**Hotel delivery robot: product brief**

**Who and why**
- Hotels want drinks, parcels and toiletries taken to rooms at all hours without sending staff.
- We are a specialist maker of service robots. Dealers install and repair them on site, with hand tools.
- Mid-priced product. Cost matters, but it must look at home in a good lobby.
- 1,500 a year.

**What it does**
- Carries 10 kg in a closed bin. A box 240 wide, 220 deep and 240 mm high goes straight in over an edge 500 to 700 mm above the floor.
- The bin stays locked on the way, also without power. The guest opens it by touch screen and hears spoken messages.
- Finds its own way, calls lifts, and notices people, glass and low obstacles.

**Getting about**
- Turns on the spot and passes a 700 mm gap with 75 mm free each side. At most 1.1 m tall and 55 kg empty.
- 1.5 m/s; stops within 1 m on the level.
- Ramps of 7 degrees, 10 mm sills from rest, 30 mm lift gaps.
- Holds on a ramp if power fails. Staff can roll a switched-off robot away.

**Power**
- 6 hours between charges; full again in 5.
- Fits our charging dock: 5 A at 24 V, contacts centred 105 and 131 mm above the floor, infrared beacon at 166 mm.
- Battery changed with the robot standing.

**Safety and life**
- Emergency stop to ISO 13850, at least 600 mm up.
- The bin's door presses a trapped hand with 100 N at most, anywhere on its edge, and lasts 40,000 cycles.
- A spilt 0.2 litre drink must not reach electronics.

**Making**
- Own assembly hall, test bay and small workshop. Regular suppliers for castings, machining, plastics, sheet metal, extrusions, rubber, composites, circuit boards, wiring and coating.

**Design reasoning**

**1. What the corridor asks of the base**

The cases that size the base are a full bin on a 7 degree ramp, a 10 mm sill from rest, and a turn in a 700 mm gap. At the 55 kg limit plus 10 kg, the ramp pulls with 65 × 9.81 × sin 7° = 78 N.

I choose a round body of 500 mm with two driven wheels on its middle axis and one castor ahead and one behind. With the driven axle 150 mm behind the centre, the same body would sweep 2 × (250 + 150) = 800 mm and jam in the gap. On the middle axis it turns within its own circle.

**2. Keeping the driven wheels on the floor**

The castors touch the floor 140 mm ahead of and 180 mm behind the axle. At the foot of a 7 degree ramp, rigid wheels would hang 140 × 180 / 320 × tan 7° = 9.7 mm clear. So each wheel slides upright on two 12 mm rods, 11 mm down and 12 mm up. Rubber sleeves end the travel. Long ball bushes (57 mm) take the tilting moment of a tyre that stands 48.5 mm outboard of the rods.

Four springs of about 4 N/mm are squeezed 13.5 mm. They give 216 N, and with about 80 N of wheel units the tyres carry some 295 N. At a friction of 0.6 they grip with 177 N. With the finished robot's 47 kg plus 10 kg, a 10 mm sill asks about 138 N of the front castor: (57 × 9.81 − 295) × 180/320 = 149 N on the castor, times 0.93 for a 75 mm wheel.

Soft springs let a tall body lean. Alone they resist with 2 × 8 × 182.5² N mm, or 533 N m per radian, so 20 N at 0.9 m would tilt it more than 2 degrees, as its weight leans too. A 12 mm anti-roll bar with a fork at each end makes both wheels rise together.

**3. Drive and brakes**

Hub motors leave the middle of the base free for electronics; geared motors with belts would fill it. Each gives 5 N m rated, so the pair pushes with 2 × 5 / 0.0825 = 121 N against 78 N. For the sill's 138 N they have a short peak of 12 N m each, or 291 N together. At 1.5 m/s they turn at 174 rpm of their 200.

Spring-applied brakes of 5 N m hold the ramp 1.6 times over. A latching release button feeds them from ahead of the main switch, so staff can roll a switched-off robot. The robot shuts down with 1 Ah left for this.

**4. A door that needs no room outside**

A hinged door would swing into the guest. A leaf that drops would need the 267 mm of the opening again below the sill, down through the deck at 500 mm and into the electronics bay. So the leaf turns 90 degrees about the robot's upright axis and parks inside the left side of the tower. It is 3 mm polycarbonate with a domed top, steadied by a pin at its crown.

A steel arm under the bin carries the leaf on a spindle in two 6002 bearings. A worm gearmotor of 1.8 N m drives it through a 16 to 60 tooth belt. The worm cannot be driven back, so it is also the lock. That gives 1.8 × 60 / 16 = 6.75 N m before losses. Current is limited to a short peak of 8 N m at the door: 8 / 0.199 = 40 N at the upright edge, and 8 / 0.108 = 74 N at the innermost end of the edge. Inductive sensors mark both ends without wearing contacts.

**5. Seeing the floor, glass and people**

A laser scanner looks out of a 36 mm slot between base and tower. Three bent steel bridges carry the tower across the slot behind the scanner's view. The slot leaves it about 250 of its 270 degrees. A depth camera, tilted 45 degrees down under the cap, sees low things near the robot; two ultrasonic pairs notice glass.

**6. Stopping**

A red mushroom on a yellow plate sits 680 mm up in the middle of the sensor side, facing whoever stands in the way. It ends 234 mm from the axis, inside the base's 250 mm, so walls meet the base first. A second, ordinary stop key lies on the guest's side. Each has two contacts, one in each of two relay channels. Freeing a switch starts nothing; that takes a reset button.

**7. Energy and the dock**

At an estimated 60 W, 6 hours need 360 Wh, or 15 Ah at 24 V. Five hours at the dock's 5 A return at most 25 Ah. I take a 20 Ah lithium pack. It lies over the rear castor, where it balances the sensor side. Nickel-plated brass strips at the dock's two heights, with an infrared sensor above them, are fitted front and rear.

**8. Spills**

The bin's lower part is a one-piece tub with a lip at the sill and sealing screws in its floor. What passes the door's slot falls into a rubber gutter of about 0.2 litre, and a tube leads it out under the base.

**9. How the pieces are made**

- Covers, tub and hood: ABS, moulded, mostly 3 mm. At 1,500 a year moulds pay, and the look needs them. The two skirt halves share one mould, as do the two light ring halves. Walls are drafted along the pull.
- Door, side strips, light ring and lamp lens: moulded polycarbonate.
- Base plate: 6 mm steel. Decks, brackets, straps and clamps: 1.5 to 8 mm steel, nearly all laser-cut, and bent where needed, so they cost no tools. The bin's deck is aluminium to save weight high up.
- Wheel carriers and guide blocks: milled aluminium, because the rods must stay parallel.
- Spindle: turned stainless steel, ground where the bearings sit.
- Posts: 20 × 20 aluminium profile, sawn and tapped.
- Bought: hub motors, castors, ball bushes, battery, servo driver, computer, radio, sensors, tablet, speakers, switches, warning label, belt and pulleys.

**10. Wiring**

On the base plate, power is tied on the right and signals on the left. The trunk climbs behind the scanner's view and up three tie rails outside the door's sweep. Motor leads have slack for the suspension. Skirts, rear cover and front cover have plugs; with either stop switch unplugged the robot stands.

**11. Assembly and service**

1. Stand the rods on the base plate; add wheel units, springs, anti-roll bar, pillars and castors.
2. Fit power board, driver and battery tray, then the chassis deck with bridges and scanner, then the base cover.
3. Add the electronics bay, then the door deck with spindle, belt and motor.
4. Fit gutter, door arm, bin, door leaf, stays and top frame.
5. Hang the rear cover, then fit cap, sensor panel, front cover and side strips.
6. Slide in the battery, fit its keeper and close the skirts.

For a battery change, one screw frees the rear skirt and two the keeper; the pack slides out rearward. A wheel is unclamped from below, through holes in the base plate.

**12. Check against the brief**

- Height: met, 970 mm. Mass: met, 47 kg.
- 700 mm gap: met. The corners of the charging strips make the circle 501 mm, which leaves 99 mm each side.
- Box and 10 kg: met. The opening is about 266 wide and 267 high, the bin 245 deep, the sill at 619 mm. Between pillars 249 mm apart, 10 kg stresses the 3 mm bin deck to 98 × 249 / 4 / (245 × 3² / 6) = 17 N/mm²; it yields at about 190.
- 1.5 m/s: met. Stop within 1 m: 1.5² / (2 × 2) = 0.56 m at 2 m/s²; to be tested.
- Ramp: met on force and wheel travel. Sill: to be tested, as it depends on the floor's grip. Gap: a castor sinks 3 mm into 30 mm; met.
- Holding on a ramp: met. Rolling by hand: met for about an hour, as the two brakes draw 0.9 A from the 1 Ah left; a pack cut off by its own protection cannot free them. That stays open until the brakes get a hand release or a socket for outside power.
- 6 hours: 19 Ah × 24 V / 60 W = 7.6 h, but the units' rated 37 W and the open brakes' 22 W leave under 2 W of that for driving. The average draw over a shift must be worked out, then tested. Recharge: 20 / 5 = 4 h at full current; to be tested. The pack fills at about 29 V; the dock's maker must say whether it gives that.
- Dock heights: met.
- Emergency stop height: met, 680 mm. The ISO 13850 circuit is to be tested.
- Door force: met, 74 N at the worst place while pressing steadily; impact to be tested. Lock without power: the worm holds the leaf, but how hard a pull it and the belt withstand isn't shown and must be worked out. 40,000 cycles: to be tested.
- Screen, speech, lifts and obstacle sensing: equipment fitted; to be tested in a hotel.
- Spill: open, as seven holes in the cap lead straight to the microphones. They need waterproof membranes like the speakers', then a test.
- Battery change and dealers' repairs with hand tools: to be tested.
- Price: not costed; pieces, moulds and assembly must be priced before release.

The weak spot is tipping. With castors only on the centre line, I estimate that 26 N backward at the cap begins to rock the empty robot and about 60 N overturns it. I have it reverse and take ramps slowly, but that doesn't help when a guest leans on it. It should stand a push at the cap of a fifth of its weight, the usual test for floor-standing equipment, in every direction, empty (0.2 × 47 × 9.81 = 92 N) and full: missed. Before I release the model that follows for building, its base must get a wider stance, within the 700 − 2 × 75 = 550 mm that the gap allows; the model doesn't have it yet.

With the centre of mass on the axis, every line between neighbouring supports must pass 0.2 × 970 = 194 mm from it. Four castors in a square would have to touch the floor 194 / cos 45° = 274 mm out, which leaves their wheels no room inside the circle's 275 mm. Six supports in an even ring need at least 194 / cos 30° = 224 mm, and more with sprung wheels between them: these push the body up as it tips, so its centre of mass moves toward the edge. What has to be worked out is which supports fit there under the covers, and how the driven wheels keep their grip on ramps and sills beside them.

Even support all round that circle would hold only 47 × 9.81 × 0.275 / 0.97 = 131 N, so a heavier lean can still overturn it. A yellow label on the cap, below the screen, therefore tells guests not to lean on the robot.

design.py (build123d, millimetres) builds the pieces and their assembly, and ends with product, the parts list, where each made piece names the folder of its shop programs. Its other words: bodies: what moves as one, the first standing still; joins: how the copies of a body hold; joints: a tree, each at 0 in the pose drawn; holds_by: the pair that keeps a setting, or hand, or load; stops: copies that meet at the end of a range; loops: pins that close a linkage; couples: gears, screws, belts and cables; followers: pushed along until they touch; rolls: how it runs on the floor; springs: their two ends; order: each copy with the way it comes from, and how far; show: about six seconds of the product at work; along: threaded on before the wire is fixed; carries: the load of its use; yearly: how many are made in a year; spec: the ratings, loads, sizes and flows of such a product; turn: leaves its place by turning; drives: what moves each axis; tools: tool points with their payload; harnesses: wires and cables with their ends, holds and runs, cut to length; tolerances: datums, sizes and fits that matter, by piece. Part 1 of 5:

FILE: design.py
import functools
import math

from build123d import *


# Covers are cut from one skin and share its origin: the upright axis, on the floor.
# Bearings round the robot are in degrees from the middle of the door (-y), rising toward +x.

# Skin
HEIGHT, RADIUS, CLEARANCE = 970, 250, 25
WALL, SEAM, DRAFT = 3, 0.6, 1
ROOT_BLEND = WALL / 2  # in the corners where two walls meet
SHUT_OFF = 4  # the lean of an edge on which cavity and core meet
SKIRT_ROWS = [(227, 28), (234, 42), (241, 75), (247, 115), (RADIUS, 160), (248, 195), (245, 217)]  # radius, height
SKIRT_TOP = SKIRT_ROWS[-1][1]
RING_TOP = 242
SILL, TOWER_R, CAP_R = 619, 210, 204
TOWER_ROWS = [(241, 243), (231, 290), (222, 345), (215, 415), (211, 505), (TOWER_R, SILL - 10)]
TOWER_FOOT = TOWER_ROWS[0][1]
SLOT_FLOOR, SLOT_ROOF, SLOT_END = 257, 293, 12
CHIN_R, CHIN_BACK, CHIN_ANGLE = 233, 14, 24
LIP_R, LIP_WIDTH = 204.5, 6
COLLAR = [(86, 889), (100, 898), (112, 902), (121, 898), (130, 877), (138, 844), (145, 802), (153, 767), (164, 746), (180, 738)]  # bearing, height
CHEEK_EDGE = [(44.8, 570), (46.6, 700), (47.8, 780), (48.6, 820), (50.5, 848), (56, 863), (72, 878), (86, 889), (96, 896)]
SURROUND_OUT = [(152, 630), (142, 535), (125, 466), (100, 412), (72, 377), (40, 356), (0, 347)]  # half width, height
SURROUND_IN = [(139, 630), (127, 550), (109, 496), (86, 457), (59, 429), (31, 411), (0, 404)]
JAMB_ROWS = [(138.5, SILL - WALL), (148, 810), (149, 880)]
JAMB_WIDTH, LAP = 24, 8
JAMB_LAND, RELIEF_Y, RELIEF_DRAFT = 1.3, -170, 5  # on the back of the surround
SHIELD = [(0, 407.5), (30, 414.5), (55, 430), (72, 446), (53, 464)]
STRIP_Z, STRIP_LENGTH, STRIP_WIDTH, STRIP_BACK = 701, 150, 34, 207.5  # the part that is let into the shells
STRIP_FOOT, STRIP_PROUD = 395, 1.8
PORT_ZS, PORT_D = (78, 166), 11
CONTACT_ZS, CONTACT_W, CONTACT_H = (105, 131), 36, 8

# Cap
SCREEN_TILT, SCREEN_Y, SCREEN_Z = 7, 84, 957
SCREEN_W, SCREEN_H = 168, 116
PLINTH_W, PLINTH_H, PLINTH_CORNER, PLINTH_BLEND, PLINTH_EDGE = 216, 160, 16, 5, 1.5
LEAN_LABEL = (120, 16, 0.3)  # on the plinth, between the screen and its lower edge
CAP_FOOT, CAP_SLOPE, CAP_EDGE = 883, 11.5, 5
CAP_XS = (0, 70, 135, 185, 225)
CAP_ROWS = [(-215, (893, 890, 883, 874, 866)), (-140, (916, 913, 905, 896, 888)), (-70, (932, 929, 922, 914, 907)), (0, (940, 938, 933, 928, 924)),
            (70, (947, 945, 942, 943, 943)), (140, (960, 960, 959, 958, 957)), (215, (970, 970, 969, 968, 967))]  # y, heights at CAP_XS
NOTCH = [(0, -129), (40, -123), (70, -106), (92, -97), (116, -110), (140, -130), (170, -162)]
MIC_Y, MIC_CIRCLE, MIC_HOLE = -68, 38, 2.5
SPEAKER_X, SPEAKER_Y = 146, 52
GRILLE_PITCH, GRILLE_HOLE, GRILLE_W, GRILLE_L, GRILLE_TURN = 8, 2.6, 23, 52, 10
GRILLE_X, GRILLE_R, GRILLE_DEPTH = 126.5, 176, 1.2  # only the holes over the speaker go through
DISH = [(123, -45, 22), (123, 128, 12), (170, 70, 80), (184, 5, 80), (176, -45, 22)]  # the floor of the hollow round each grille: x, y, corner radius
DISH_Z, DISH_SLOPE, DISH_CAMBER, DISH_FLARE, DISH_BLEND = 936, 5, 4, 40, 5

# Sensor panel
RECESS_SIDE = [(216, 786), (172, 853), (179, 890), (216, 927)]  # y, height
RECESS_TOP, RECESS_BOTTOM = (86, 935), (56, 780)  # half width, height
SLIT_Y, SLIT_Z, SLIT_W, SLIT_H, CAMERA_TILT = 187, 898, 110, 10, 45
RECESS_BLEND, SLIT_NOTCH, SLIT_NOTCH_AT = 5, (10, 5), (55, 11)
SONAR_X, SONAR_Z, SONAR_PITCH, SONAR_D = 32, 787, 26, 16

# Emergency stop: in the middle of the sensor side, under the collar
ESTOP_Y, ESTOP_Z, ESTOP_SEAT, ESTOP_FLARE = TOWER_R - 3, 680, 62, 45
ESTOP_D, ESTOP_HOLE, ESTOP_NOTCH = 22, 22.5, (3.3, 13)  # IEC 60947-5-1 panel hole D22 with its key notch
ESTOP_COLLAR, ESTOP_THREAD, ESTOP_BODY, ESTOP_L, ESTOP_STEM, ESTOP_NUT_H = (30, 9), 14, 20, 30, 16, 4
ESTOP_TRAVEL, ESTOP_TWIST = 4, 45
MUSHROOM_D, MUSHROOM_H, LEGEND_D, LEGEND_T = 40, 12, 60, 1

# Door and bin
DOOR_R, DOOR_FOOT, DOOR_TOP, DOOR_SHOULDER = 199, 534, 904, 42
DOOR_ARC, DOOR_TRAVEL, CROWN_R = 98, 90, 108
BIN_W, BIN_D, BIN_FLOOR, BIN_SEAM, BIN_CEILING = 280, 245, 555, 822, 886
BIN_R, BIN_CORNER, BIN_DRAFT, MOUTH_LEAN = 187, 22, 0.6, 3

# Fasteners: ISO 273 medium clearance holes, ISO 261 coarse pitches
CLEAR = {3: 3.4, 4: 4.5, 5: 5.5, 6: 6.6}
PITCH = {3: 0.5, 4: 0.7, 5: 0.8, 6: 1}
CLINCH = {4: 5.4, 5: 6.4}  # holes for self-clinching nuts
BOSS_D, BOSS_HOLE = 7, 2.8  # for 3.5 thread-forming screws
SMALL_BOSS_D, SMALL_BOSS_HOLE = 6, 2.3  # for 2.9 thread-forming screws

# Frame: the underside of each level
PLATE_T, PLATE_R, PLATE_CHAMFER = 6, 222, 0.5
DECK_T, SHEET_T, ACETAL_T = 3, 2, 6
CHASSIS_Z, CHASSIS_R = 211, 241.5
TOWER_Z, TOWER_DECK_R, TOWER_DECK_Y = 294, 217, -5
DOOR_DECK_Z, DOOR_DECK_R = 500, 194
BIN_DECK_Z, TOP_Z, TOP_R = BIN_FLOOR - WALL - DECK_T, 909, 192
PLATE_TOP, CHASSIS_TOP, TOWER_TOP, DOOR_DECK_TOP = CLEARANCE + PLATE_T, CHASSIS_Z + DECK_T, TOWER_Z + DECK_T, DOOR_DECK_Z + DECK_T
PILLAR_D, PILLARS, END_THREAD = 16, [(x, y) for y in (-135, 135) for x in (-145, 145)], 15
POST, POST_CORE = 20, 4.2
UPPER_POST_X, UPPER_POST_Y = 95, 144
LOWER_POSTS = [(-145, -58), (145, -58), (-62, 134), (62, 134)]
BRIDGE_L, BRIDGE_FLANGE, BRIDGE_HOLES = 100, 30, [(20, -36), (20, 36)]
BRIDGES = [(156, -32, 0), (-156, -32, 180), (0, 121, -90)]  # x, y, turn
STAY_X, STAY_W, STAY_FOOT_XS, STAY_TOP_X = 204, 24, (168, 184), 180
RAIL_ZS = (570, 715, 838)
GROMMET_HOLE, GROMMET_BORE = 30, 24
RISERS = [(-65, 65), (-25, 65)]
TOWER_GROMMETS = [(-45, -180), (45, -180), (-120, 10), (110, -25)]
DOOR_DECK_GROMMETS = [(-25, 150), (25, 150), (-135, 99)]

# Drive wheels and suspension
WHEEL_D, TYRE_W, TRACK = 165, 45, 365
AXLE_Z = WHEEL_D / 2
HUB_D, STATOR_D, STATOR_W, AXLE_D, AXLE_FLATS = 140, 122, 26, 16, 14
ROD_X, ROD_PITCH, ROD_D, ROD_SEAT = 134, 90, 12, 6
BLOCK_L, BLOCK_W, BLOCK_H = 120, 32, 12
CARRIER_Z, CARRIER_H, SADDLE_W, SADDLE_DEPTH = 76, 60, 56, 24
CLAMP_L, CLAMP_T, CLAMP_PITCH, CLAMP_ACCESS = 56, 8, 36, 11
DROOP, BUMP, BUFFER_D, BUFFER_BORE, BUSH_FLANGE = 11, 12, 18, 11.6, 1
BALL_BUSH_D, BALL_BUSH_L = 21, 57  # LM12LUU
# The four springs leave 300 N on the tyres, enough to push a castor up a 12 mm sill from rest. At 4 N/mm each they shed it as the tower
# leans, so that the righting moment rises all through the droop. Both castors stay down in a stop, at the driver's 2 m/s2 or the brakes' 121 N.
SPRING_D, SPRING_WIRE, SPRING_COILS, SPRING_FREE = 24, 2.5, 10, 76.5
SPRING_L = CHASSIS_Z - BLOCK_H - CARRIER_Z - CARRIER_H
BUFFER_L = CARRIER_Z - DROOP - PLATE_TOP - BLOCK_H
BUMP_STOP_L = SPRING_L - BUMP
BOOT_X, BOOT_H, BOOT_W = 104, 16, AXLE_D - 0.4  # where the leads leave the axle; it passes the carrier's slot
WHEEL_WELL = WHEEL_D + 11  # the wheel drops out through the base plate

# Anti-roll bar
ROLL_Y, ROLL_Z, ROLL_D, ROLL_ARM, ROLL_ARM_T, ROLL_BUSH_L = 98, 84, 12, 70, 5, 9
ROLLER_D, ROLLER_W, ROLLER_STUD, ROLLER_THREAD = 13, 10, 13, 7.5  # cam follower CF5
ROLLER_SEAT, ROLLER_SEAT_L = 5.02, 6  # reamed for the stud's plain shank
ROLLER_X, ROLLER_Y = ROD_X - BLOCK_W / 2, ROLL_Y - ROLL_ARM
ROLL_BRACKET_X, ROLL_BRACKET_W, ROLL_BRACKET_HOLES = ROLLER_X - DECK_T, 36, [(22, -9), (22, 9)]
ROLL_ARM_X = ROLL_BRACKET_X - BUSH_FLANGE - 0.5
ROLL_L = 2 * (ROLL_BRACKET_X + ROLL_BUSH_L)

# Castors
CASTOR_Y, CASTOR_D, CASTOR_W, CASTOR_TYRE = 160, 75, 55, 14
CASTOR_TRAIL, CASTOR_H, CASTOR_PLATE, CASTOR_HOLES = 20, 90, 60, 46
HAT_Y, HAT_W, HAT_SPAN, HAT_FEET, HAT_TONGUE_W = 150, 84, 134, (170, 56), 24
HAT_TOP = CASTOR_H + DECK_T

# Battery and electronics
BATTERY, BATTERY_Y, BATTERY_Z = (210, 155, 105), -120, HAT_TOP + DECK_T  # over the trailing castor, where it balances the sensor side
HOOP_Y, HOOP_W, HOOP_PITCH, PAD_T, PAD_SQUEEZE = -103, 30, 246, 6, 2
TRAY_HALF, TRAY_BACK, TRAY_FRONT = BATTERY[0] / 2 + 0.5, BATTERY_Y - BATTERY[1] / 2, BATTERY_Y + BATTERY[1] / 2 + PAD_T - PAD_SQUEEZE
TRAY_SIDE, TRAY_LIP, HOOP_HALF = 20, (150, 38), TRAY_HALF + DECK_T + 1
KEEPER_X, KEEPER_DROP, KEEPER_W = 86, 12, 20
BOARD, BOARD_T, BOARD_HOLES, SPACER_H = (150, 90), 1.6, (104, 64), 10
CONTROL_Y, CONTROL_HOLES, DRIVER_Y = -112, (112, 56), 20
COMPUTER, COMPUTER_Y, COMPUTER_HOLES = (130, 130, 60), 30, (142, 100)
RADIO, RADIO_AT, RADIO_HOLES, UNIT_FLANGE = (56, 80, 24), (130, 58), 92, 3
SCANNER_Y, SCANNER_HOLES, SCANNER_NOTCH = 182, 40, 56
LAMP_BOARD, LAMP_BOARD_Y, LAMP_Z = (124, 44), 90, 897
MOUNT_H, FLOOR_MOUNT_X, FLOOR_MOUNT_YS, DECK_MOUNT, RISER_MOUNT = 6, 87, (-70, 15, 88), (105, 95), (40, -115)
LINK_NETS = ["CANH", "CANL", "GND", "+5V", "POWER_BUTTON", "STOP_RETURN", "COIL_RETURN", "DOCK_IR1", "DOCK_IR2", "DOCK_IR3", "DOCK_IR4", "GND", "DRIVE_RUN", "DOCK_SENSE",
             "PRECHARGE_ON", "RELEASE_SENSE"]
INLET_NETS = ["+24V", "DOOR_SUPPLY", "GND", "GND"]
DRIVER_NETS = ["CANH", "CANL", "GND", "DRIVER_RUN", "BRAKE_OUT"]
RELEASE_NETS = ["RELEASE_FEED", "RELEASE", "DRIVE_RUN", "DRIVER_RUN"]
STOP_NETS = ["STOP_LOOP", "STOP_FEED", "STOP_FEED", "RUN_LOOP"]
ESTOP_NETS = ["STOP_LINK", "STOP_FEED", "STOP_FEED", "RUN_LINK"]
SHIELD_NETS = ["STOP_LOOP", "STOP_LINK", "RUN_LINK", "RUN_LOOP"]
BUTTON_NETS = ["POWER_KEY", "GND", "RESET_CHARGE", "RESET_PULSE"]
MAST_NETS = ["+12V", "LAMP_RETURN", "+12V", "GND", "+3V3", "TRIGGER1", "ECHO1", "GND", "+3V3", "TRIGGER2", "ECHO2", "GND"]

# Door drive
BELT_PITCH, BELT_W, BELT_TEETH, MOTOR_TEETH, DOOR_TEETH, BELT_CENTRES = 5, 9, 80, 16, 60, 98.7  # HTD 5M
PULLEY_TOP, PULLEY_HUB, PULLEY_L = 497, 8, 22
SPINDLE_D, BEARING_D, BEARING_W, BEARING_Z = 15, 32, 9, 508  # bearing 6002
BEARING_SEAT, JOURNAL_D, PULLEY_SEAT = BEARING_D + 0.012, SPINDLE_D + 0.005, SPINDLE_D - 0.03  # H7, k5 ground, and f8
CIRCLIP_Z, CIRCLIP_GROOVE, CIRCLIP_SLOT, CIRCLIP_T = BEARING_Z + 2 * BEARING_W + 0.1, 33.7, 1.3, 1.2  # DIN 472, 32 x 1.2
HOUSING_D, HOUSING_FLANGE, HOUSING_FLANGE_T, HOUSING_PCD, HOUSING_H = 40, 68, 7, 56, 30
ARM_Z, ARM_T, ARM_W, ARM_BEARING, ARM_PCD, SPINDLE_FLANGE, SPINDLE_FLANGE_T = 538, 4, 40, DOOR_TRAVEL / 2, 32, 44, 7
SPINDLE_L = ARM_Z - PULLEY_TOP + PULLEY_L - 0.5
KEY_W, KEY_L, KEYWAY_Z = 5, 16, 486  # DIN 6885 A
MOTOR_HOLES = [(x, y) for x in (-35, 13) for y in (-15, 15)]
STOP_R, LIMIT_R, LIMIT_D, LIMIT_L = 150, 110, 8, 50
STOP_BEARING = ARM_BEARING + math.degrees(math.asin((ARM_W + BUFFER_D) / 2 / STOP_R))
LIMIT_BEARING = ARM_BEARING + math.degrees(math.asin((ARM_W - LIMIT_D) / 2 / LIMIT_R))  # the arm's edge covers a sensor only at the end of the travel
TRIM_BEARING, TRIM_NOSE, TRIM_LIP, TRIM_GRIP = DOOR_ARC / 2 - 2, 7, 1, 6

# Spills
SILL_LIP_R = 193.8
GUTTER_R, GUTTER_ARC, GUTTER_WALL, GUTTER_TOP = 168, 100, 2, DOOR_FOOT - 3
DRAIN, DRAIN_D, DRAIN_BORE, SPOUT_L = (118, -136), 12, 10, 12

# Where the covers are fastened
SKIRT_PAD_R, SKIRT_PADS, SKIRT_FLANGE_R = 230, (-45, 0, 45), 223
DOCK_Y, DOCK_BOSSES, DOCK_SENSOR_X, CONTACT_SCREW_X = 225, [(-32, 150), (32, 150), (-32, 88), (32, 88)], 13, 12
SKIRT_SCREW_Z, DOCK_SENSOR_Z = PORT_ZS  # the skirt's screw lies behind the lower port, the docking sensor behind the upper
LED_WALL_R, COVER_SCREW_R, COVER_BEARINGS = 218, 204, (-55, -28, 28, 55)
LED_WALL_TOP = SLOT_FLOOR - WALL - ROOT_BLEND - 0.5  # where it stands free, behind the slot
WEDGE = [(240, -16), (28, 146)]  # the walls behind the scanner's fan
SCANNER_POCKET, POWER_BUTTON, RESET_BUTTON, RELEASE_BUTTON = 68, (150, 120), (172, 85), (-172, 85)
BRACKET_RISE, BRACKET_REACH, BRACKET_W = 16, 18, 16
SKIRT_PEGS, SKIRT_PEG_IN = [(side * 115, -172, PLATE_TOP + BRACKET_RISE) for side in (-1, 1)], 8
REAR_BOSSES = [(side * x, y, z) for x, y, z in ((172, -122, TOWER_TOP + BRACKET_RISE), (152, -122, DOOR_DECK_Z - BRACKET_RISE)) for side in (-1, 1)]
SHELL_STRAP_X, SHELL_STRAP_Y = 14, 24  # outboard of its boss; where it is screwed, ahead of the side seam
CHIN_TAB_X, CHIN_TAB_Y, CHIN_SCREW_Z = 70, 203.5, 283
FRONT_WALL, TONGUE_H, SIDE_SCREW_X, CHEEK_LAP, CHEEK_LAP_BEARINGS = 3.8, 30, STRIP_BACK - 0.5, 12, (56, 85)
CHEEK_SCREW_ZS = (STRIP_Z - 45, STRIP_Z + 45)
KEY_Z, KEY_GUIDE_X, KEY_STOP_XS, KEY_PLATE_Y = 440, 36, (14.5, 57), -173
PLUNGER_OUT, PLUNGER_TRAVEL, STEM_GAP = 7, 3, 0.4
KEY_TRAVEL = STEM_GAP + PLUNGER_TRAVEL  # the key gives its switch the whole stroke
KEY_PIN_D, KEY_PIN_L, KEY_PIN_HOLE, KEY_STANDOFF_H, KEY_STANDOFFS = 6, 80, 6.4, 45, (44, 40)  # guided over 57: it slides when pushed up to 140 off centre
KEY_SPRING_D, KEY_SPRING_WIRE, KEY_SPRING_COILS, KEY_SPRING_L, KEY_SPRING_FREE = 13, 0.9, 6, 23, 29
KEY_BOSSES = [(side * x, z) for x, z in ((62, 482), (40, 392)) for side in (-1, 1)]
PANEL_SCREW_Z, PANEL_REST_Z, PANEL_WELL_D, PANEL_PEG = 748, 860, 10, (160, 852)
SONAR_Y, SONAR_SCREW_PITCH = 185, 26
CAP_BRACKET_X, CAP_BRACKET_Y, CAP_BRACKET_Z, CAP_POST_SCREW_Z, CAP_PEG = 115, 142, 939, 892, (-176, -22)
CAP_SCREWS = [(side * CAP_BRACKET_X, CAP_BRACKET_Y, CAP_BRACKET_Z) for side in (-1, 1)]
STAY_HEAD_X, CAP_TONGUE_W, CAP_TONGUE_FOOT, CAP_SIDE_SCREW = 199, 20, 877, (203, 6, 884)
TABLET_W, TABLET_H, TABLET_T, GASKET_T = 196, 138, 10, 1
STRAP_X, STRAP_T, STRAP_ENDS = 62, 1.5, [(-18, 922), (174, 952)]  # y, height
MIC_Z, MIC_BOSSES = 915, [(-44, -68), (44, -68), (-22, -30), (22, -30)]
MIC_H, MIC_DUCT, MIC_GASKET = 4, 6, (7, MIC_HOLE, 1.5)
SPEAKER_Z, SPEAKER_PITCH, SPEAKER_D, SPEAKER_BOX = 925, 58, 44, 12
SPEAKER_COLLAR, SPEAKER_GASKET, FOAM_LEFT = (SPEAKER_D, 40.6), (SPEAKER_D, 33, 3), 2 / 3
MEMBRANE_D, MEMBRANE_T, MEMBRANE_RIM = 40, 0.3, 2.5
CAMERA, CAMERA_GAP, CAMERA_SCREWS = (80, 20, 20), 4.5, [(-25, -5), (25, -5)]
DOOR_SCREW_Z, DOOR_TABS, PIVOT_D, PIVOT_L, PIVOT_HOLE, PIVOT_BOSS_T = 553, (-40, 0, 40), 8, 14, 9.7, 4
BIN_SCREWS = [(x, y) for y in (-100, 60) for x in (-95, 95)]
HOOD_SCREWS, HOOD_BOSS_L = [(x, y) for y in (-70, 70) for x in (-153, 153)], 14
LAMP_Y, LAMP_W, LAMP_H, LAMP_SCREW = 80, 90, 18, (56, 100)


def polar(radius, bearing, z=0):
    return Vector(radius * math.sin(math.radians(bearing)), -radius * math.cos(math.radians(bearing)), z)


def around(radius, bearings):
    return [tuple(polar(radius, b))[:2] for b in bearings]


def tan(angle):
    return math.tan(math.radians(angle))


def both(half):
    """A half outline that ends on the centre line, with its mirror image."""
    return [*half, *((-x, z) for x, z in half[-2::-1])]


def pairs(*places):
    return [(side * x, y) for x, y in places for side in (-1, 1)]


def grid(dx, dy, x=0, y=0):
    return [(x + i * dx / 2, y + j * dy / 2) for j in (-1, 1) for i in (-1, 1)]


def level(z):
    return Plane.XY.offset(z)


def upright(y):
    """A sketch plane with x across and z up; its normal points to the door side."""
    return Plane.XZ.offset(-y)


def block(x0, x1, y0, y1, z0, z1):
    return Solid.make_box(abs(x1 - x0), abs(y1 - y0), abs(z1 - z0), Plane((min(x0, x1), min(y0, y1), min(z0, z1))))


def pin(at, way, d, length, taper=0):
    """A round boss or core pin from a point along a direction; it widens by taper degrees."""
    plane = Plane(at, z_dir=way)
    return Solid.make_cone(d / 2, d / 2 + length * tan(taper), length, plane) if taper else Solid.make_cylinder(d / 2, length, plane)


def sector(half_angle, z0, z1, way=-1):
    """All that lies within an angle to each side of -y, or of +y."""
    corners = [(0, 0), *around(-way * 2 * RADIUS, (-half_angle, 0, half_angle))]
    return Solid.extrude(Face(Wire.make_polygon([(x, y, z0) for x, y in corners])), (0, 0, z1 - z0))


def largest(shape):
    return max(shape.solids(), key=lambda s: s.volume)


def roots(part, z, wall):
    """The edges along which the flanges at this height meet the skin of a body."""
    skin = wall.solid().shell()
    return part.edges().filter_by(lambda e: all(abs(v.Z - z) < 0.01 for v in e.vertices()) and skin.distance_to(e.position_at(0.5)) < 0.01)


BASE = (Align.CENTER, Align.CENTER, Align.MIN)
UP, DOWN, AHEAD, BEHIND, RIGHT, LEFT = (0, 0, 1), (0, 0, -1), (0, 1, 0), (0, -1, 0), (1, 0, 0), (-1, 0, 0)
SCREEN = Plane((0, SCREEN_Y, SCREEN_Z), x_dir=RIGHT, z_dir=(0, -tan(SCREEN_TILT), 1))
CAP_SEAM = Plane((0, 0, CAP_FOOT), x_dir=RIGHT, z_dir=(0, -tan(CAP_SLOPE), 1))
DISH_FLOORS = {side: Plane((side * SPEAKER_X, SPEAKER_Y, DISH_Z), x_dir=(1, 0, -side * tan(DISH_CAMBER)), z_dir=(side * tan(DISH_CAMBER), -tan(DISH_SLOPE), 1)) for side in (-1, 1)}
DOOR_RELIEF = Plane((0, RELIEF_Y, DOOR_FOOT - 6), x_dir=RIGHT, z_dir=(0, tan(RELIEF_DRAFT), 1))
SLIT = Plane((0, SLIT_Y, SLIT_Z), x_dir=RIGHT, z_dir=(0, 1, -tan(CAMERA_TILT)))


# ---------------------------------------------------------------- the skin


@functools.cache
def tower(inset=0):
    """The waisted body, less inset all round."""
    rows = [(r - inset, z) for r, z in TOWER_ROWS]
    with BuildPart() as part:
        with BuildSketch(Plane.XZ):
            with BuildLine():
                Spline(rows, tangents=[(-0.22, 1), (0, 1)])
                Polyline(rows[-1], (rows[-1][0], HEIGHT), (0, HEIGHT), (0, 180), (rows[0][0], 180), rows[0])
            make_face()
        revolve(axis=Axis.Z)
    return part.part


@functools.cache
def tower_radius(z):
    return max(point.X for point, _ in tower().find_intersection_points(Axis((0, 0.01, z), RIGHT)))


@functools.cache
def barrel(inset=0):
    """The base's barrel, less inset all round."""
    rows = [(r - inset, z) for r, z in SKIRT_ROWS]
    with BuildPart() as part:
        with BuildSketch(Plane.XZ):
            with BuildLine():
                Spline(rows)
                Polyline(rows[-1], (0, rows[-1][1]), (0, rows[0][1]), rows[0])
            make_face()
        revolve(axis=Axis.Z)
    return part.part


def drum(radius, z0=150, z1=HEIGHT + 30):
    return Solid.make_cylinder(radius, z1 - z0, level(z0))


def bevel_bar(line, drop=0):
    """A cutter along a line of (bearing, height) that leaves a shell with a bevelled, in-turned edge; drop gives the lip's underside."""
    path = Edge.make_spline([Vector(math.radians(b) * LIP_R, z) for b, z in line])
    count, rake, sections = round(path.length / 14), LIP_WIDTH / (TOWER_R - LIP_R), []
    for k in range(count + 1):
        at, along = path.position_at(k / count), path.tangent_at(k / count)
        bearing = math.degrees(at.X / LIP_R)
        out, off = polar(1, bearing), polar(-along.Y, bearing + 90, along.X)
        corners = [(-9, 9 * rake), (9, -9 * rake), (9, 14), (-9, 14)]
        sections.append(Wire.make_polygon([polar(LIP_R, bearing, at.Y) + out * u + off * (v - drop) for u, v in corners]))
    return Solid.make_loft(sections)


def chin(inset=0):
    """The cone that turns the front shell in above the scanner slot."""
    foot = SLOT_ROOF - 40
    return pin((0, -CHIN_BACK, foot), UP, 2 * (CHIN_R - inset - 40 * tan(CHIN_ANGLE)), HEIGHT - foot + 10, CHIN_ANGLE)


def u_curve(half):
    return Edge.make_spline([Vector(x, z) for x, z in both(half)])


def u_points(half, grow=0, count=24):
    curve = u_curve(half)
    return [curve.position_at(k / count) + curve.tangent_at(k / count).cross(Vector(DOWN)) * grow for k in range(count + 1)]


def u_prism(half, grow=0):
    """All that lies inside a U outline, seen from the door side."""
    points = u_points(half, grow)
    with BuildPart() as part:
        with BuildSketch(upright(-60)):
            with BuildLine():
                Spline(points)
                Line(points[-1], points[0])
            make_face()
        extrude(amount=RADIUS, dir=BEHIND)
    return part.part


def shield_prism(grow=0):
    middle, half = (SHIELD[-1][1] + SHIELD[0][1]) / 2, (SHIELD[-1][1] - SHIELD[0][1]) / 2
    *chin_line, shoulder = [(x * (1 + 1.3 * grow / SHIELD[-2][0]), z + (z - middle) * grow / half) for x, z in SHIELD]
    tip = chin_line[-1]
    bulge = ((tip[0] + shoulder[0]) / 2 + 1.5, (tip[1] + shoulder[1]) / 2 + 1.5)
    with BuildPart() as part:
        with BuildSketch(upright(-150)) as sketch:
            with BuildLine():
                Spline(both(chin_line[::-1]))
                for side in (-1, 1):
                    ThreePointArc([(side * x, z) for x, z in (tip, bulge, shoulder)])
                Line(pairs(shoulder))
            make_face()
            fillet(sketch.vertices(), 3 + grow)
        extrude(amount=80, dir=BEHIND)
    return part.part


def strip_prism(side=1, grow=0, start=200, length=STRIP_LENGTH):
    with BuildPart() as part:
        with BuildSketch(Plane.YZ.offset(side * start)):
            with Locations((0, STRIP_Z + (STRIP_LENGTH - length) / 2)):
                SlotOverall(length + 2 * grow, STRIP_WIDTH + 2 * grow, rotation=90)
        extrude(amount=side * 20)
    return part.part


def dome_section(inset=0, foot=DOOR_FOOT, lean=BIN_DRAFT):
    """Half the section of the door's dome, less inset; its wall leaves the shoulder at this lean."""
    top, shoulder = DOOR_TOP - inset, DOOR_SHOULDER - inset
    corner = DOOR_R - inset - (top - DOOR_FOOT) * tan(BIN_DRAFT) - shoulder * (tan(45 - BIN_DRAFT / 2) - tan(45 - lean / 2))
    with BuildSketch(Plane.XZ) as sketch:
        Polygon((0, foot), (corner + (top - foot) * tan(lean), foot), (corner, top), (0, top), align=None)
        fillet(sketch.vertices().group_by(Axis.Y)[-1].sort_by(Axis.X)[-1], shoulder)
    return sketch.sketch


@functools.cache
def dome(inset=0, lean=BIN_DRAFT):
    with BuildPart() as part:
        revolve(dome_section(inset, DOOR_FOOT - 60, lean), Axis.Z)
    return part.part


def dish(side, inset=0):
    """The hollow round a speaker grille; its floor runs out toward the door, so that it drains."""
    floor, corners = DISH_FLOORS[side].offset(-inset), {(side * (x - SPEAKER_X), y - SPEAKER_Y): radius for x, y, radius in DISH[::-side]}
    with BuildPart() as part:
        with BuildSketch(floor) as sketch:
            Polygon(*corners, align=None)
            for corner, radius in corners.items():
                fillet(sketch.vertices().sort_by_distance(corner)[0], radius)
            if inset:
                offset(amount=inset * tan(45 - DISH_FLARE / 2))
        extrude(amount=14)
        draft(part.faces().sort_by(Axis(floor.location))[1:-1], floor, -DISH_FLARE)
        fillet(part.faces().sort_by(Axis(floor.location))[0].edges(), DISH_BLEND + inset)
    return part.part


@functools.cache
def cap_body(inset=0):
    """The cap as a solid: drafted band, crowned top, door notch, speaker hollows and screen plinth."""
    foot = 820
    with BuildPart() as crown:
        for y, heights in CAP_ROWS:
            points = both([(x, z - inset) for x, z in zip(CAP_XS, heights)][::-1])
            with BuildSketch(upright(y)):
                with BuildLine():
                    Spline(points)
                    Polyline(points[-1], (points[-1][0], foot - 10), (points[0][0], foot - 10), points[0])
                make_face()
        loft()
    with BuildPart() as notch:
        for z in (foot - 20, HEIGHT):
            points = both([(x, y + inset * 1.15 + (z - DOOR_TOP) * tan(2 * DRAFT)) for x, y in NOTCH][::-1])
            with BuildSketch(level(z)):
                with BuildLine():
                    Spline(points)
                    Polyline(points[-1], (points[-1][0], -RADIUS), (points[0][0], -RADIUS), points[0])
                make_face()
        loft()
    with BuildPart() as plinth:
        for depth in (inset, 16):
            grow = depth * tan(20) - inset
            with BuildSketch(SCREEN.offset(-depth)):
                RectangleRounded(PLINTH_W + 2 * grow, PLINTH_H + 2 * grow, PLINTH_CORNER + grow)
        loft()
        fillet(plinth.faces().sort_by(Axis.Z)[-1].edges(), ROOT_BLEND if inset else PLINTH_EDGE)
    with BuildPart() as part:
        radius = CAP_R - inset + (CAP_FOOT - foot) * tan(DRAFT) - 0.5
        with Locations((0, 0, foot)):
            Cone(radius, radius - 170 * tan(DRAFT), 170, align=BASE, rotation=(0, 0, -90))
        add(crown.part, mode=Mode.INTERSECT)
        add(notch.part, mode=Mode.SUBTRACT)
        if inset == WALL:
            fillet(part.edges().filter_by(lambda e: e.center().Y < NOTCH[0][1] and abs((e @ 0 - e @ 1).Z) > 50), WALL)
        top = max((f for f in part.faces() if f.center().Z > DOOR_TOP), key=lambda f: f.area)
        fillet(top.edges(), CAP_EDGE - inset)
        add(plinth.part)
        if not inset:
            top = max((f for f in part.faces() if f.center().Z > DOOR_TOP), key=lambda f: f.area)
            fillet(top.inner_wires()[0].edges(), PLINTH_BLEND)
        add([dish(side, inset) for side in (-1, 1)], mode=Mode.SUBTRACT)
        if inset == WALL:
            top = max((f for f in part.faces() if f.center().Z > DOOR_TOP), key=lambda f: f.area)
            fillet(top.inner_wires().sort_by(SortBy.LENGTH)[:2].edges(), ROOT_BLEND)
    return part.part


@functools.cache
def bin_body(grow=0):
    """The room in the bin's tub, grown by a wall; it widens upward by its draft."""
    with BuildPart() as part:
        with BuildSketch(level(BIN_FLOOR - grow)) as sketch:
            with Locations((0, BIN_D / 2 + grow)):
                Rectangle(BIN_W + 2 * grow, 2 * BIN_D, align=(Align.CENTER, Align.MAX))
            fillet(sketch.vertices().group_by(Axis.Y)[-1], BIN_CORNER + grow)
            Circle(BIN_R - WALL + grow, mode=Mode.INTERSECT)
            fillet(sketch.vertices().filter_by(lambda v: v.Y < 0), 6 + grow)
        extrude(amount=BIN_SEAM + 60 - BIN_FLOOR + grow, taper=-BIN_DRAFT)
        fillet(part.faces().sort_by(Axis.Z)[0].edges(), 6 + grow)
    return part.part


@functools.cache
def hood_body(grow=0):
    """The room in the bin's hood, grown by a wall; its shoulders follow the door."""
    foot = BIN_SEAM - 40
    wide = grow + (BIN_SEAM + 40 - BIN_FLOOR) * tan(BIN_DRAFT)
    with BuildPart() as part:
        with BuildSketch(level(foot)):
            with Locations((0, BIN_D / 2 + wide)):
                RectangleRounded(BIN_W + 2 * wide, 1.5 * BIN_D, BIN_CORNER + wide, align=(Align.CENTER, Align.MAX))
        extrude(amount=BIN_CEILING + grow - foot, taper=BIN_DRAFT)
        fillet(part.faces().sort_by(Axis.Z)[-1].edges(), BIN_CORNER + grow)
    return part.part


# ---------------------------------------------------------------- covers


def make_skirt():
    """Half of the base's barrel; both halves come from one mould. It slides onto the chassis deck and into two brackets, and one level screw draws it home."""
    outer, bosses = SKIRT_ROWS[-1][0], SKIRT_PEGS + [(x, -DOCK_Y, z) for x, z in DOCK_BOSSES]
    with BuildPart() as part:
        add(barrel())
        add(barrel(WALL), mode=Mode.SUBTRACT)
        with BuildPart(mode=Mode.PRIVATE) as inside:  # flange and rib that straddle the chassis deck, stiffening rib, pegs and bosses
            with BuildSketch(Plane.XZ):
                Polygon((SKIRT_FLANGE_R, CHASSIS_TOP + 0.7), (outer + 3, CHASSIS_TOP + 0.1), (outer + 3, SKIRT_TOP - 0.1), (SKIRT_FLANGE_R, SKIRT_TOP - 0.7), align=None)
                Polygon((236, CHASSIS_Z - 2.2), (RADIUS, CHASSIS_Z - 2.6), (RADIUS, CHASSIS_Z - 0.4), (236, CHASSIS_Z - 0.8), align=None)
                Polygon((238, 184.4), (RADIUS, 184), (RADIUS, 186), (238, 185.6), align=None)
            revolve(axis=Axis.Z)
            add(sector(64, 0, SLOT_FLOOR), mode=Mode.INTERSECT)
            add([pin(at, BEHIND, BOSS_D, 40, 0.6) for at in bosses])
            add(barrel(WALL / 2), mode=Mode.INTERSECT)
        add(inside.part)
        split(bisect_by=upright(-SEAM / 2))
        with BuildSketch(level(CHASSIS_TOP)):
            with Locations(around(SKIRT_PAD_R, SKIRT_PADS)):
                Rectangle(9, 50)
            Circle(outer - 1.5, mode=Mode.INTERSECT)
            Circle(SKIRT_FLANGE_R + 0.5, mode=Mode.SUBTRACT)
        extrude(amount=SKIRT_TOP - CHASSIS_TOP)
        with BuildSketch(upright(-DOCK_Y)):
            with Locations([(0, z) for z in PORT_ZS]):
                Circle(PORT_D / 2)
            with Locations([(0, z) for z in CONTACT_ZS]):
                RectangleRounded(CONTACT_W + 1.2, CONTACT_H + 1.2, 1)
        extrude(amount=40, mode=Mode.SUBTRACT)
        add([pin(at, BEHIND, BOSS_HOLE, 30, -0.5) & barrel(WALL - 0.6) for at in bosses], mode=Mode.SUBTRACT)
    return part.part


def make_light_ring():
    """Half of the diffuser: it is bonded to a skirt and comes off with it."""
    low, high = SKIRT_ROWS[-1][0] - 1.4, TOWER_ROWS[0][0] + 0.6  # leans in by 2 only, so that its inside draws
    with BuildPart() as part:
        with BuildSketch(Plane.XZ) as sketch:
            root = (high - 2.4, SKIRT_TOP + WALL)
            Polygon((SKIRT_FLANGE_R, SKIRT_TOP), (low, SKIRT_TOP), (high, RING_TOP), (high - 2, RING_TOP), root, (SKIRT_FLANGE_R, SKIRT_TOP + WALL), align=None)
            fillet(sketch.vertices().sort_by_distance(root)[0], ROOT_BLEND)
        revolve(axis=Axis.Z)
        split(bisect_by=upright(-SEAM / 2))  # the joint over the skirt's seam
    return part.part


def wedge(inset, z0, z1, taper):
    """The scanner's blind sector, inside which the tower stands."""
    with BuildPart() as part:
        for z in (z0, z1):
            back = inset + (z - SLOT_FLOOR) * tan(taper)
            half = [(WEDGE[0][0], -RADIUS), *((x, y - back) for x, y in WEDGE)]
            with BuildSketch(level(z)):
                Polygon(*half, *((-x, y) for x, y in half[::-1]), align=None)
        loft()
    return part.part


def cover_room(foot):
    """The room behind the slot's back walls; under the slot's floor it leans for the shut-off."""
    under = SLOT_FLOOR - WALL
    return wedge(3.8, under, TOWER_Z, -0.8) + wedge(3.8 - WALL * (tan(SHUT_OFF) - tan(0.8)), foot, under, -SHUT_OFF)


def cover_well():
    """The open rear of the base cover, where its inner wall is drafted upward."""
    return wedge(16, CHASSIS_TOP, SLOT_FLOOR, -5)


def make_base_cover():
    """The floor and the back walls of the scanner slot; its inner wall carries the LED strip."""
    rim, under = TOWER_ROWS[0][0], SLOT_FLOOR - WALL
    with BuildPart() as part:
        with BuildSketch(Plane((0, 0, 0), x_dir=BEHIND, z_dir=LEFT)) as sketch:
            Polygon((0, under), (LED_WALL_R - 2.9, under), (LED_WALL_R - 2.5, CHASSIS_TOP), (LED_WALL_R - 0.4, CHASSIS_TOP), (LED_WALL_R, under),
                    (rim - 5.3, under), (rim - WALL, TOWER_FOOT - 0.5), (rim, TOWER_FOOT - 0.5), (rim - 0.06, TOWER_FOOT + 2.5), (rim - 3, SLOT_FLOOR), (0, SLOT_FLOOR), align=None)
            fillet(sketch.vertices().filter_by(lambda v: v.X > 1 and abs(v.Y - under) < 0.01), ROOT_BLEND)
            fillet(sketch.vertices().group_by(Axis.Y)[-1].sort_by(Axis.X)[-1], 4)
        revolve(axis=Axis.Z)
        add(block(-RADIUS, RADIUS, -RADIUS, SEAM / 2, 200, 300) - drum(rim - 8), mode=Mode.SUBTRACT)
        with BuildPart() as walls:
            add([wedge(0, SLOT_FLOOR - 1, TOWER_Z - 0.5, 0.8), drum(2 * RADIUS, SLOT_FLOOR - 1, SLOT_FLOOR)])
            fillet(walls.faces().filter_by(Axis.Z).sort_by(Axis.Z)[1].inner_wires()[0].edges(), ROOT_BLEND)
            add(pin((0, 0, under), UP, 2 * (rim - 8.5), 45, -11), mode=Mode.INTERSECT)
        add(cover_room(LED_WALL_TOP), mode=Mode.SUBTRACT)
        add(cover_well() & pin((0, 0, CHASSIS_TOP), UP, 2 * (LED_WALL_R - 2.45), 45, 0.6), mode=Mode.SUBTRACT)
        with BuildSketch(level(CHASSIS_TOP)):  # feet
            for bearing in COVER_BEARINGS:
                with Locations(polar(COVER_SCREW_R + 7, bearing)):
                    SlotOverall(28, 16, rotation=bearing + 90)
            Circle(LED_WALL_R - 1.5, mode=Mode.INTERSECT)
            with Locations(around(COVER_SCREW_R, COVER_BEARINGS)):
                Circle(2.6, mode=Mode.SUBTRACT)
        extrude(amount=WALL)
        with BuildSketch(level(under)):
            with Locations((0, SCANNER_Y - 1)):
                RectangleRounded(SCANNER_POCKET, 60, 4)
            with Locations(POWER_BUTTON, RESET_BUTTON, RELEASE_BUTTON):
                Circle(8.1)  # 16 mm panel switches
        extrude(amount=WALL, mode=Mode.SUBTRACT)
    return part.part


def make_rear_shell():
    """The tower below the sill on the door side."""
    with BuildPart() as part:
        add(tower())
        add(tower(WALL), mode=Mode.SUBTRACT)
        with BuildPart(mode=Mode.PRIVATE) as inside:  # bosses and rib
            with BuildSketch(Plane.XZ):
                Polygon((213, 329.4), (226, 329), (226, 331), (213, 330.6), align=None)
            revolve(axis=Axis.Z)
            add(sector(66, 0, SILL), mode=Mode.INTERSECT)
            add([pin(at, BEHIND, BOSS_D, 40, 0.6) for at in REAR_BOSSES])
            add(tower(WALL / 2), mode=Mode.INTERSECT)
        add(inside.part)
        add(block(-RADIUS, RADIUS, -RADIUS, -SEAM / 2, TOWER_FOOT - 0.4, SILL), mode=Mode.INTERSECT)
        add(u_prism(SURROUND_OUT, 0.2), mode=Mode.SUBTRACT)
        slot = SLOT_ROOF - SLOT_FLOOR
        add(pin((-RADIUS, slot / 2 - SLOT_END, SLOT_FLOOR + slot / 2), RIGHT, slot + 2, 2 * RADIUS), mode=Mode.SUBTRACT)
        add([pin(at, BEHIND, BOSS_HOLE, 30, -0.5) & tower(WALL - 0.6) for at in REAR_BOSSES], mode=Mode.SUBTRACT)
    return part.part


def surround_sections(front, back, lap):
    """Face and rear of the bevel between the tower and the sunken panel, from front to back behind the skin, with a lap behind each neighbour."""
    sections = []
    for outer, inner in zip(u_points(SURROUND_OUT), u_points(SURROUND_IN)):
        across = (outer - inner).normalized()
        on_tower = lambda p, deep: Vector(p.X, -math.sqrt((tower_radius(round(p.Y, 1)) - deep) ** 2 - p.X**2), p.Y)
        on_panel = lambda p, deep: Vector(p.X, -math.sqrt((CAP_R - deep) ** 2 - p.X**2), p.Y)
        step, sunk = across * (0.5 - front), WALL - 1 + front
        face = [on_tower(outer + across * lap, sunk), on_tower(outer + step, sunk), on_tower(outer - across * front, front),
                on_panel(inner + across * front, front / 2), on_panel(inner - step, sunk), on_panel(inner - across * lap, sunk)]
        rear = [on_panel(inner - across * lap, back + 2), on_panel(inner + across * 2, back + 2), on_panel(inner + across * 4, back), on_tower(outer - across * 4, back + 1.5),
                on_tower(outer - across * 2, back + 2), on_tower(outer + across * lap, back + 2)]
        sections.append((face, rear))
    return sections


def make_door_surround():
    """The U-shaped bevel under the door, which goes on upward as the two jambs."""
    back = CAP_R - WALL + 0.3
    with BuildPart() as jambs:
        with BuildSketch(upright(-60)):
            Polygon(*JAMB_ROWS[::-1], *((x + JAMB_WIDTH, z) for x, z in JAMB_ROWS), align=None)
            mirror(about=Plane.YZ)
        extrude(amount=RADIUS, dir=BEHIND)
        feet = drum(CAP_R + 2, SILL - 20, SILL) - block(-JAMB_ROWS[0][0] - 5, JAMB_ROWS[0][0] + 5, -RADIUS, RADIUS, 0, HEIGHT)
        add(drum(back + WALL) + feet - drum(back), mode=Mode.INTERSECT)
        with BuildSketch(Plane.YZ):  # a land blunts the edge behind each cheek
            land = [(-math.sqrt(back**2 - (x + JAMB_WIDTH - JAMB_LAND) ** 2), z) for x, z in JAMB_ROWS]
            Polygon((0, land[0][1]), (0, land[-1][1]), *land[::-1], align=None)
        extrude(amount=RADIUS, both=True, mode=Mode.SUBTRACT)
        split(bisect_by=CAP_SEAM.offset(-SEAM), keep=Keep.BOTTOM)
    with BuildPart() as part:
        add(Solid.make_loft([Wire.make_polygon(face + rear) for face, rear in surround_sections(0, WALL, LAP)]))
        split(bisect_by=level(SILL), keep=Keep.BOTTOM)
        add(drum(RADIUS, 300, 625) - tower(WALL) - u_prism(SURROUND_OUT, -0.2), mode=Mode.SUBTRACT)
        add(u_prism(SURROUND_IN, 0.2) - drum(CAP_R - WALL), mode=Mode.SUBTRACT)
        add(drum(CAP_R - WALL + 0.1).split(DOOR_RELIEF), mode=Mode.SUBTRACT)
        add(shield_prism(1.2), mode=Mode.SUBTRACT)
        add(jambs.part)
        for x, z in KEY_BOSSES[2:]:
            reach = KEY_PLATE_Y - max(p.Y for p, _ in part.part.find_intersection_points(Axis((x, 0, z), BEHIND)))
            add(pin((x, KEY_PLATE_Y, z), BEHIND, BOSS_D, reach + 2, 0.6))
            add(pin((x, KEY_PLATE_Y, z), BEHIND, BOSS_HOLE, reach + 0.6, -0.5), mode=Mode.SUBTRACT)
    return part.part


def make_door_panel():
    """The sunken panel under the door."""
    with BuildPart() as part:
        add(drum(CAP_R, 380, SILL) - drum(CAP_R - WALL))
        add(u_prism(SURROUND_IN, -0.2), mode=Mode.INTERSECT)
        add(shield_prism(1.4), mode=Mode.SUBTRACT)
        add([pin((x, KEY_PLATE_Y, z), BEHIND, BOSS_D, 30, 0.6) & drum(CAP_R - WALL / 2) for x, z in KEY_BOSSES[:2]])
        add([pin((x, KEY_PLATE_Y, z), BEHIND, BOSS_HOLE, 30, -0.5) & drum(CAP_R - WALL + 0.6) for x, z in KEY_BOSSES[:2]], mode=Mode.SUBTRACT)
    return part.part

def make_shield_key():
    """The shield: a push key with sleeves for two guide pins, a stem that works its switch and four pegs that take the hand's force."""
    sleeves = [(x, KEY_PLATE_Y - KEY_TRAVEL - 1, 9.4, KEY_PIN_D - 1.5) for x in (-KEY_GUIDE_X, KEY_GUIDE_X)]  # x, end, diameter, core
    pegs = [(side * x, KEY_PLATE_Y - KEY_TRAVEL, SMALL_BOSS_D, BOSS_HOLE) for x in KEY_STOP_XS for side in (-1, 1)]
    stem = (0, KEY_PLATE_Y - PLUNGER_OUT - STEM_GAP, 9, 6)
    with BuildPart() as part:
        add(drum(CAP_R + 0.3, 380, SILL) - drum(CAP_R - WALL + 0.3))
        add(shield_prism(), mode=Mode.INTERSECT)
        add([pin((x, y, KEY_Z), BEHIND, d, 40, 0.6) & drum(CAP_R - 1) for x, y, d, _ in (*sleeves, *pegs, stem)])
        with BuildPart():  # crossed ribs on which the springs sit
            with BuildSketch(upright(KEY_PLATE_Y - KEY_SPRING_L)):
                with Locations(pairs((KEY_GUIDE_X, KEY_Z))):
                    Rectangle(KEY_SPRING_D + 2, 1.6)
                    Rectangle(1.6, KEY_SPRING_D + 2)
            extrude(amount=8, taper=-DRAFT)
            add(drum(CAP_R - 1.5), mode=Mode.INTERSECT)
        add([pin((x, y, KEY_Z), BEHIND, core, 40, -0.6) & drum(CAP_R - WALL) for x, y, _, core in (*sleeves, *pegs, stem)], mode=Mode.SUBTRACT)
        add([pin((x, KEY_PLATE_Y - KEY_SPRING_L, KEY_Z), AHEAD, KEY_PIN_D + 0.04, KEY_SPRING_L, 0.55) for x, *_ in sleeves], mode=Mode.SUBTRACT)
    return part.part


def countersink(at, way, d):
    """The seat and clearance hole of an ISO 10642 screw whose head ends at this point."""
    return pin(Vector(at) - Vector(way) * 0.6, way, 2.24 * d + 1.2, 0.62 * d + 0.5, -45) + pin(at, way, CLEAR[d], 8)


def cheek_wall(inner, outer, drop=0, below=0):
    """What lies between two radii inside the right cheek's bevelled edge."""
    foot = SILL + SEAM - below
    section = Face(Wire.make_polygon([polar(r, 42, z) for r, z in ((inner, foot), (outer, foot), (outer, 900), (inner, 900))]))
    return largest(Solid.revolve(section, 52, Axis.Z) - bevel_bar(CHEEK_EDGE, drop))


@functools.cache
def make_right_cheek():
    """The tower between the door and the side seam, above the sill."""
    with BuildPart() as part:
        add(cheek_wall(LIP_R, TOWER_R))
        add(cheek_wall(LIP_R - 4, TOWER_R - WALL, 4, 1), mode=Mode.SUBTRACT)
        split(bisect_by=upright(-SEAM / 2))
        add(strip_prism(grow=0.3), mode=Mode.SUBTRACT)
        inner, (first, last) = TOWER_R - WALL, CHEEK_LAP_BEARINGS
        lap = [(inner - 2.6, -CHEEK_LAP), (inner, -CHEEK_LAP), (inner, SEAM), (inner + 1, SEAM), (inner + 1, 6), (inner - 2.6, 2)]
        add(Solid.revolve(Face(Wire.make_polygon([polar(r, first, SILL + z) for r, z in lap])), last - first, Axis.Z))  # bonded inside the rear shell
        for z in CHEEK_SCREW_ZS:  # tongues under the side strip
            add(block(STAY_X, STRIP_BACK, -28, 10, z - TONGUE_H / 2, z + TONGUE_H / 2))
            add(countersink((SIDE_SCREW_X, 0, z), LEFT, 3), mode=Mode.SUBTRACT)
    return part.part


def make_left_cheek():
    with BuildPart() as part:
        mirror(make_right_cheek(), about=Plane.YZ)
    return part.part


def estop_seat(grow=0):
    """The flat hollow in which the emergency stop sits, grown by a wall."""
    with BuildPart() as part:
        add(pin((0, ESTOP_Y - grow, ESTOP_Z), AHEAD, ESTOP_SEAT + 2 * grow * tan(45 - ESTOP_FLARE / 2), 10, ESTOP_FLARE))
        fillet(part.faces().sort_by(Axis.Y)[0].edges(), ROOT_BLEND + grow)
    return part.part


def estop_hole():
    """Its notch keeps the switch from turning when the mushroom is twisted."""
    with BuildSketch() as sketch:
        Circle(ESTOP_HOLE / 2)
        Rectangle(*ESTOP_NOTCH, align=(Align.CENTER, Align.MIN))
    return sketch.sketch


def front_shell_moulding():
    """The tower on the sensor side, from the scanner slot to the collar."""
    whole = lambda half: [*half, *((360 - b, z) for b, z in half[-2::-1])]
    underside = [(b, min(z, COLLAR[0][1] + 2 - k)) for k, (b, z) in enumerate([(COLLAR[0][0], HEIGHT), *COLLAR[1:]])]  # falls all the way, so that the core draws
    half = lambda y: block(-RADIUS, RADIUS, y, RADIUS, SLOT_ROOF + y - SEAM / 2, 905)
    with BuildPart() as part:
        add(largest((tower() & half(SEAM / 2) & chin()) - drum(LIP_R + 0.7) - bevel_bar(whole(COLLAR))))
        add(largest((tower(FRONT_WALL) & half(-2) & chin(FRONT_WALL)) - drum(LIP_R - 4) - bevel_bar(whole(underside), 4)), mode=Mode.SUBTRACT)
        with BuildPart(mode=Mode.PRIVATE) as ribs:
            with BuildSketch(Plane.XZ):
                for z in (390, 480):
                    r = round(tower_radius(z))
                    Polygon((r - 10, z - 0.8), (r - 1.5, z - 1), (r - 1.5, z + 1), (r - 10, z + 0.8), align=None)
            revolve(axis=Axis.Z)
            split(bisect_by=upright(110), keep=Keep.BOTTOM)
        add(ribs.part)
        add(estop_seat(FRONT_WALL) & tower(FRONT_WALL / 2))
        add(estop_seat(), mode=Mode.SUBTRACT)
        extrude(upright(ESTOP_Y) * (Pos(0, ESTOP_Z) * estop_hole()), FRONT_WALL + 1, taper=-DRAFT, mode=Mode.SUBTRACT)
        for side in (-1, 1):  # tongues under the side strips and tabs in the slot's roof
            add(strip_prism(side, 0.3), mode=Mode.SUBTRACT)
            with BuildSketch(upright(-10)):
                with Locations((side * (STAY_X + STRIP_BACK) / 2, STRIP_Z)):
                    Rectangle(STRIP_BACK - STAY_X - 0.5, TONGUE_H)
            extrude(amount=-38, taper=-0.55)
            with BuildSketch(upright(CHIN_TAB_Y)):
                with Locations((side * CHIN_TAB_X, CHIN_SCREW_Z + 3.5)):
                    RectangleRounded(BRACKET_W, 19, 2)
                with Locations((side * CHIN_TAB_X, CHIN_SCREW_Z)):
                    Circle(2, mode=Mode.SUBTRACT)
            extrude(amount=-WALL)
    return part.part


def make_front_shell():
    with BuildPart() as part:
        add(front_shell_moulding())
        add([countersink((side * SIDE_SCREW_X, 0, STRIP_Z), (-side, 0, 0), 3) for side in (-1, 1)], mode=Mode.SUBTRACT)
    return part.part


def make_side_strip():
    """Let in over the side screws; below the sill it lies on the shells and covers their seam."""
    with BuildPart() as part:
        add(strip_prism(start=STRIP_BACK, length=STRIP_Z + STRIP_LENGTH / 2 - STRIP_FOOT))
        add(tower(-STRIP_PROUD).rotate(Axis.Z, 90), mode=Mode.INTERSECT)
        add(tower().rotate(Axis.Z, 90) - strip_prism(grow=-0.3), mode=Mode.SUBTRACT)
    return part.part


@functools.cache
def recess(grow=0):
    """The depth camera's recess in the sensor panel, grown by a wall."""
    with BuildPart() as flanks:
        for y, flare in ((160, -8), (220, 18)):
            with BuildSketch(upright(y)):
                (top, high), (bottom, low) = RECESS_TOP, RECESS_BOTTOM
                wide = flare + grow * 1.1
                Polygon((-bottom - wide, low), (bottom + wide, low), (top + wide, high), (-top - wide, high), align=None)
        loft()
    with BuildPart() as part:
        with BuildSketch(Plane.YZ):
            Polygon(*RECESS_SIDE[::-1], align=None)
            if grow:
                offset(amount=grow, kind=Kind.INTERSECTION)
        extrude(amount=RADIUS, both=True)
        add(flanks.part, mode=Mode.INTERSECT)
        fillet(part.edges().filter_by(lambda e: e.center().Y < 205), 4 + grow)
    return part.part


def bib(inset=0):
    """The sensor panel's drum with the recess blended into it, less inset."""
    radius = CAP_R - 0.4 - inset
    with BuildPart() as part:
        add(drum(radius, 700 - inset, 950 + inset) - recess(inset))
        skin = max(part.faces(), key=lambda f: f.area)
        fillet(skin.inner_wires()[0].edges(), RECESS_BLEND - inset)
    return part.part
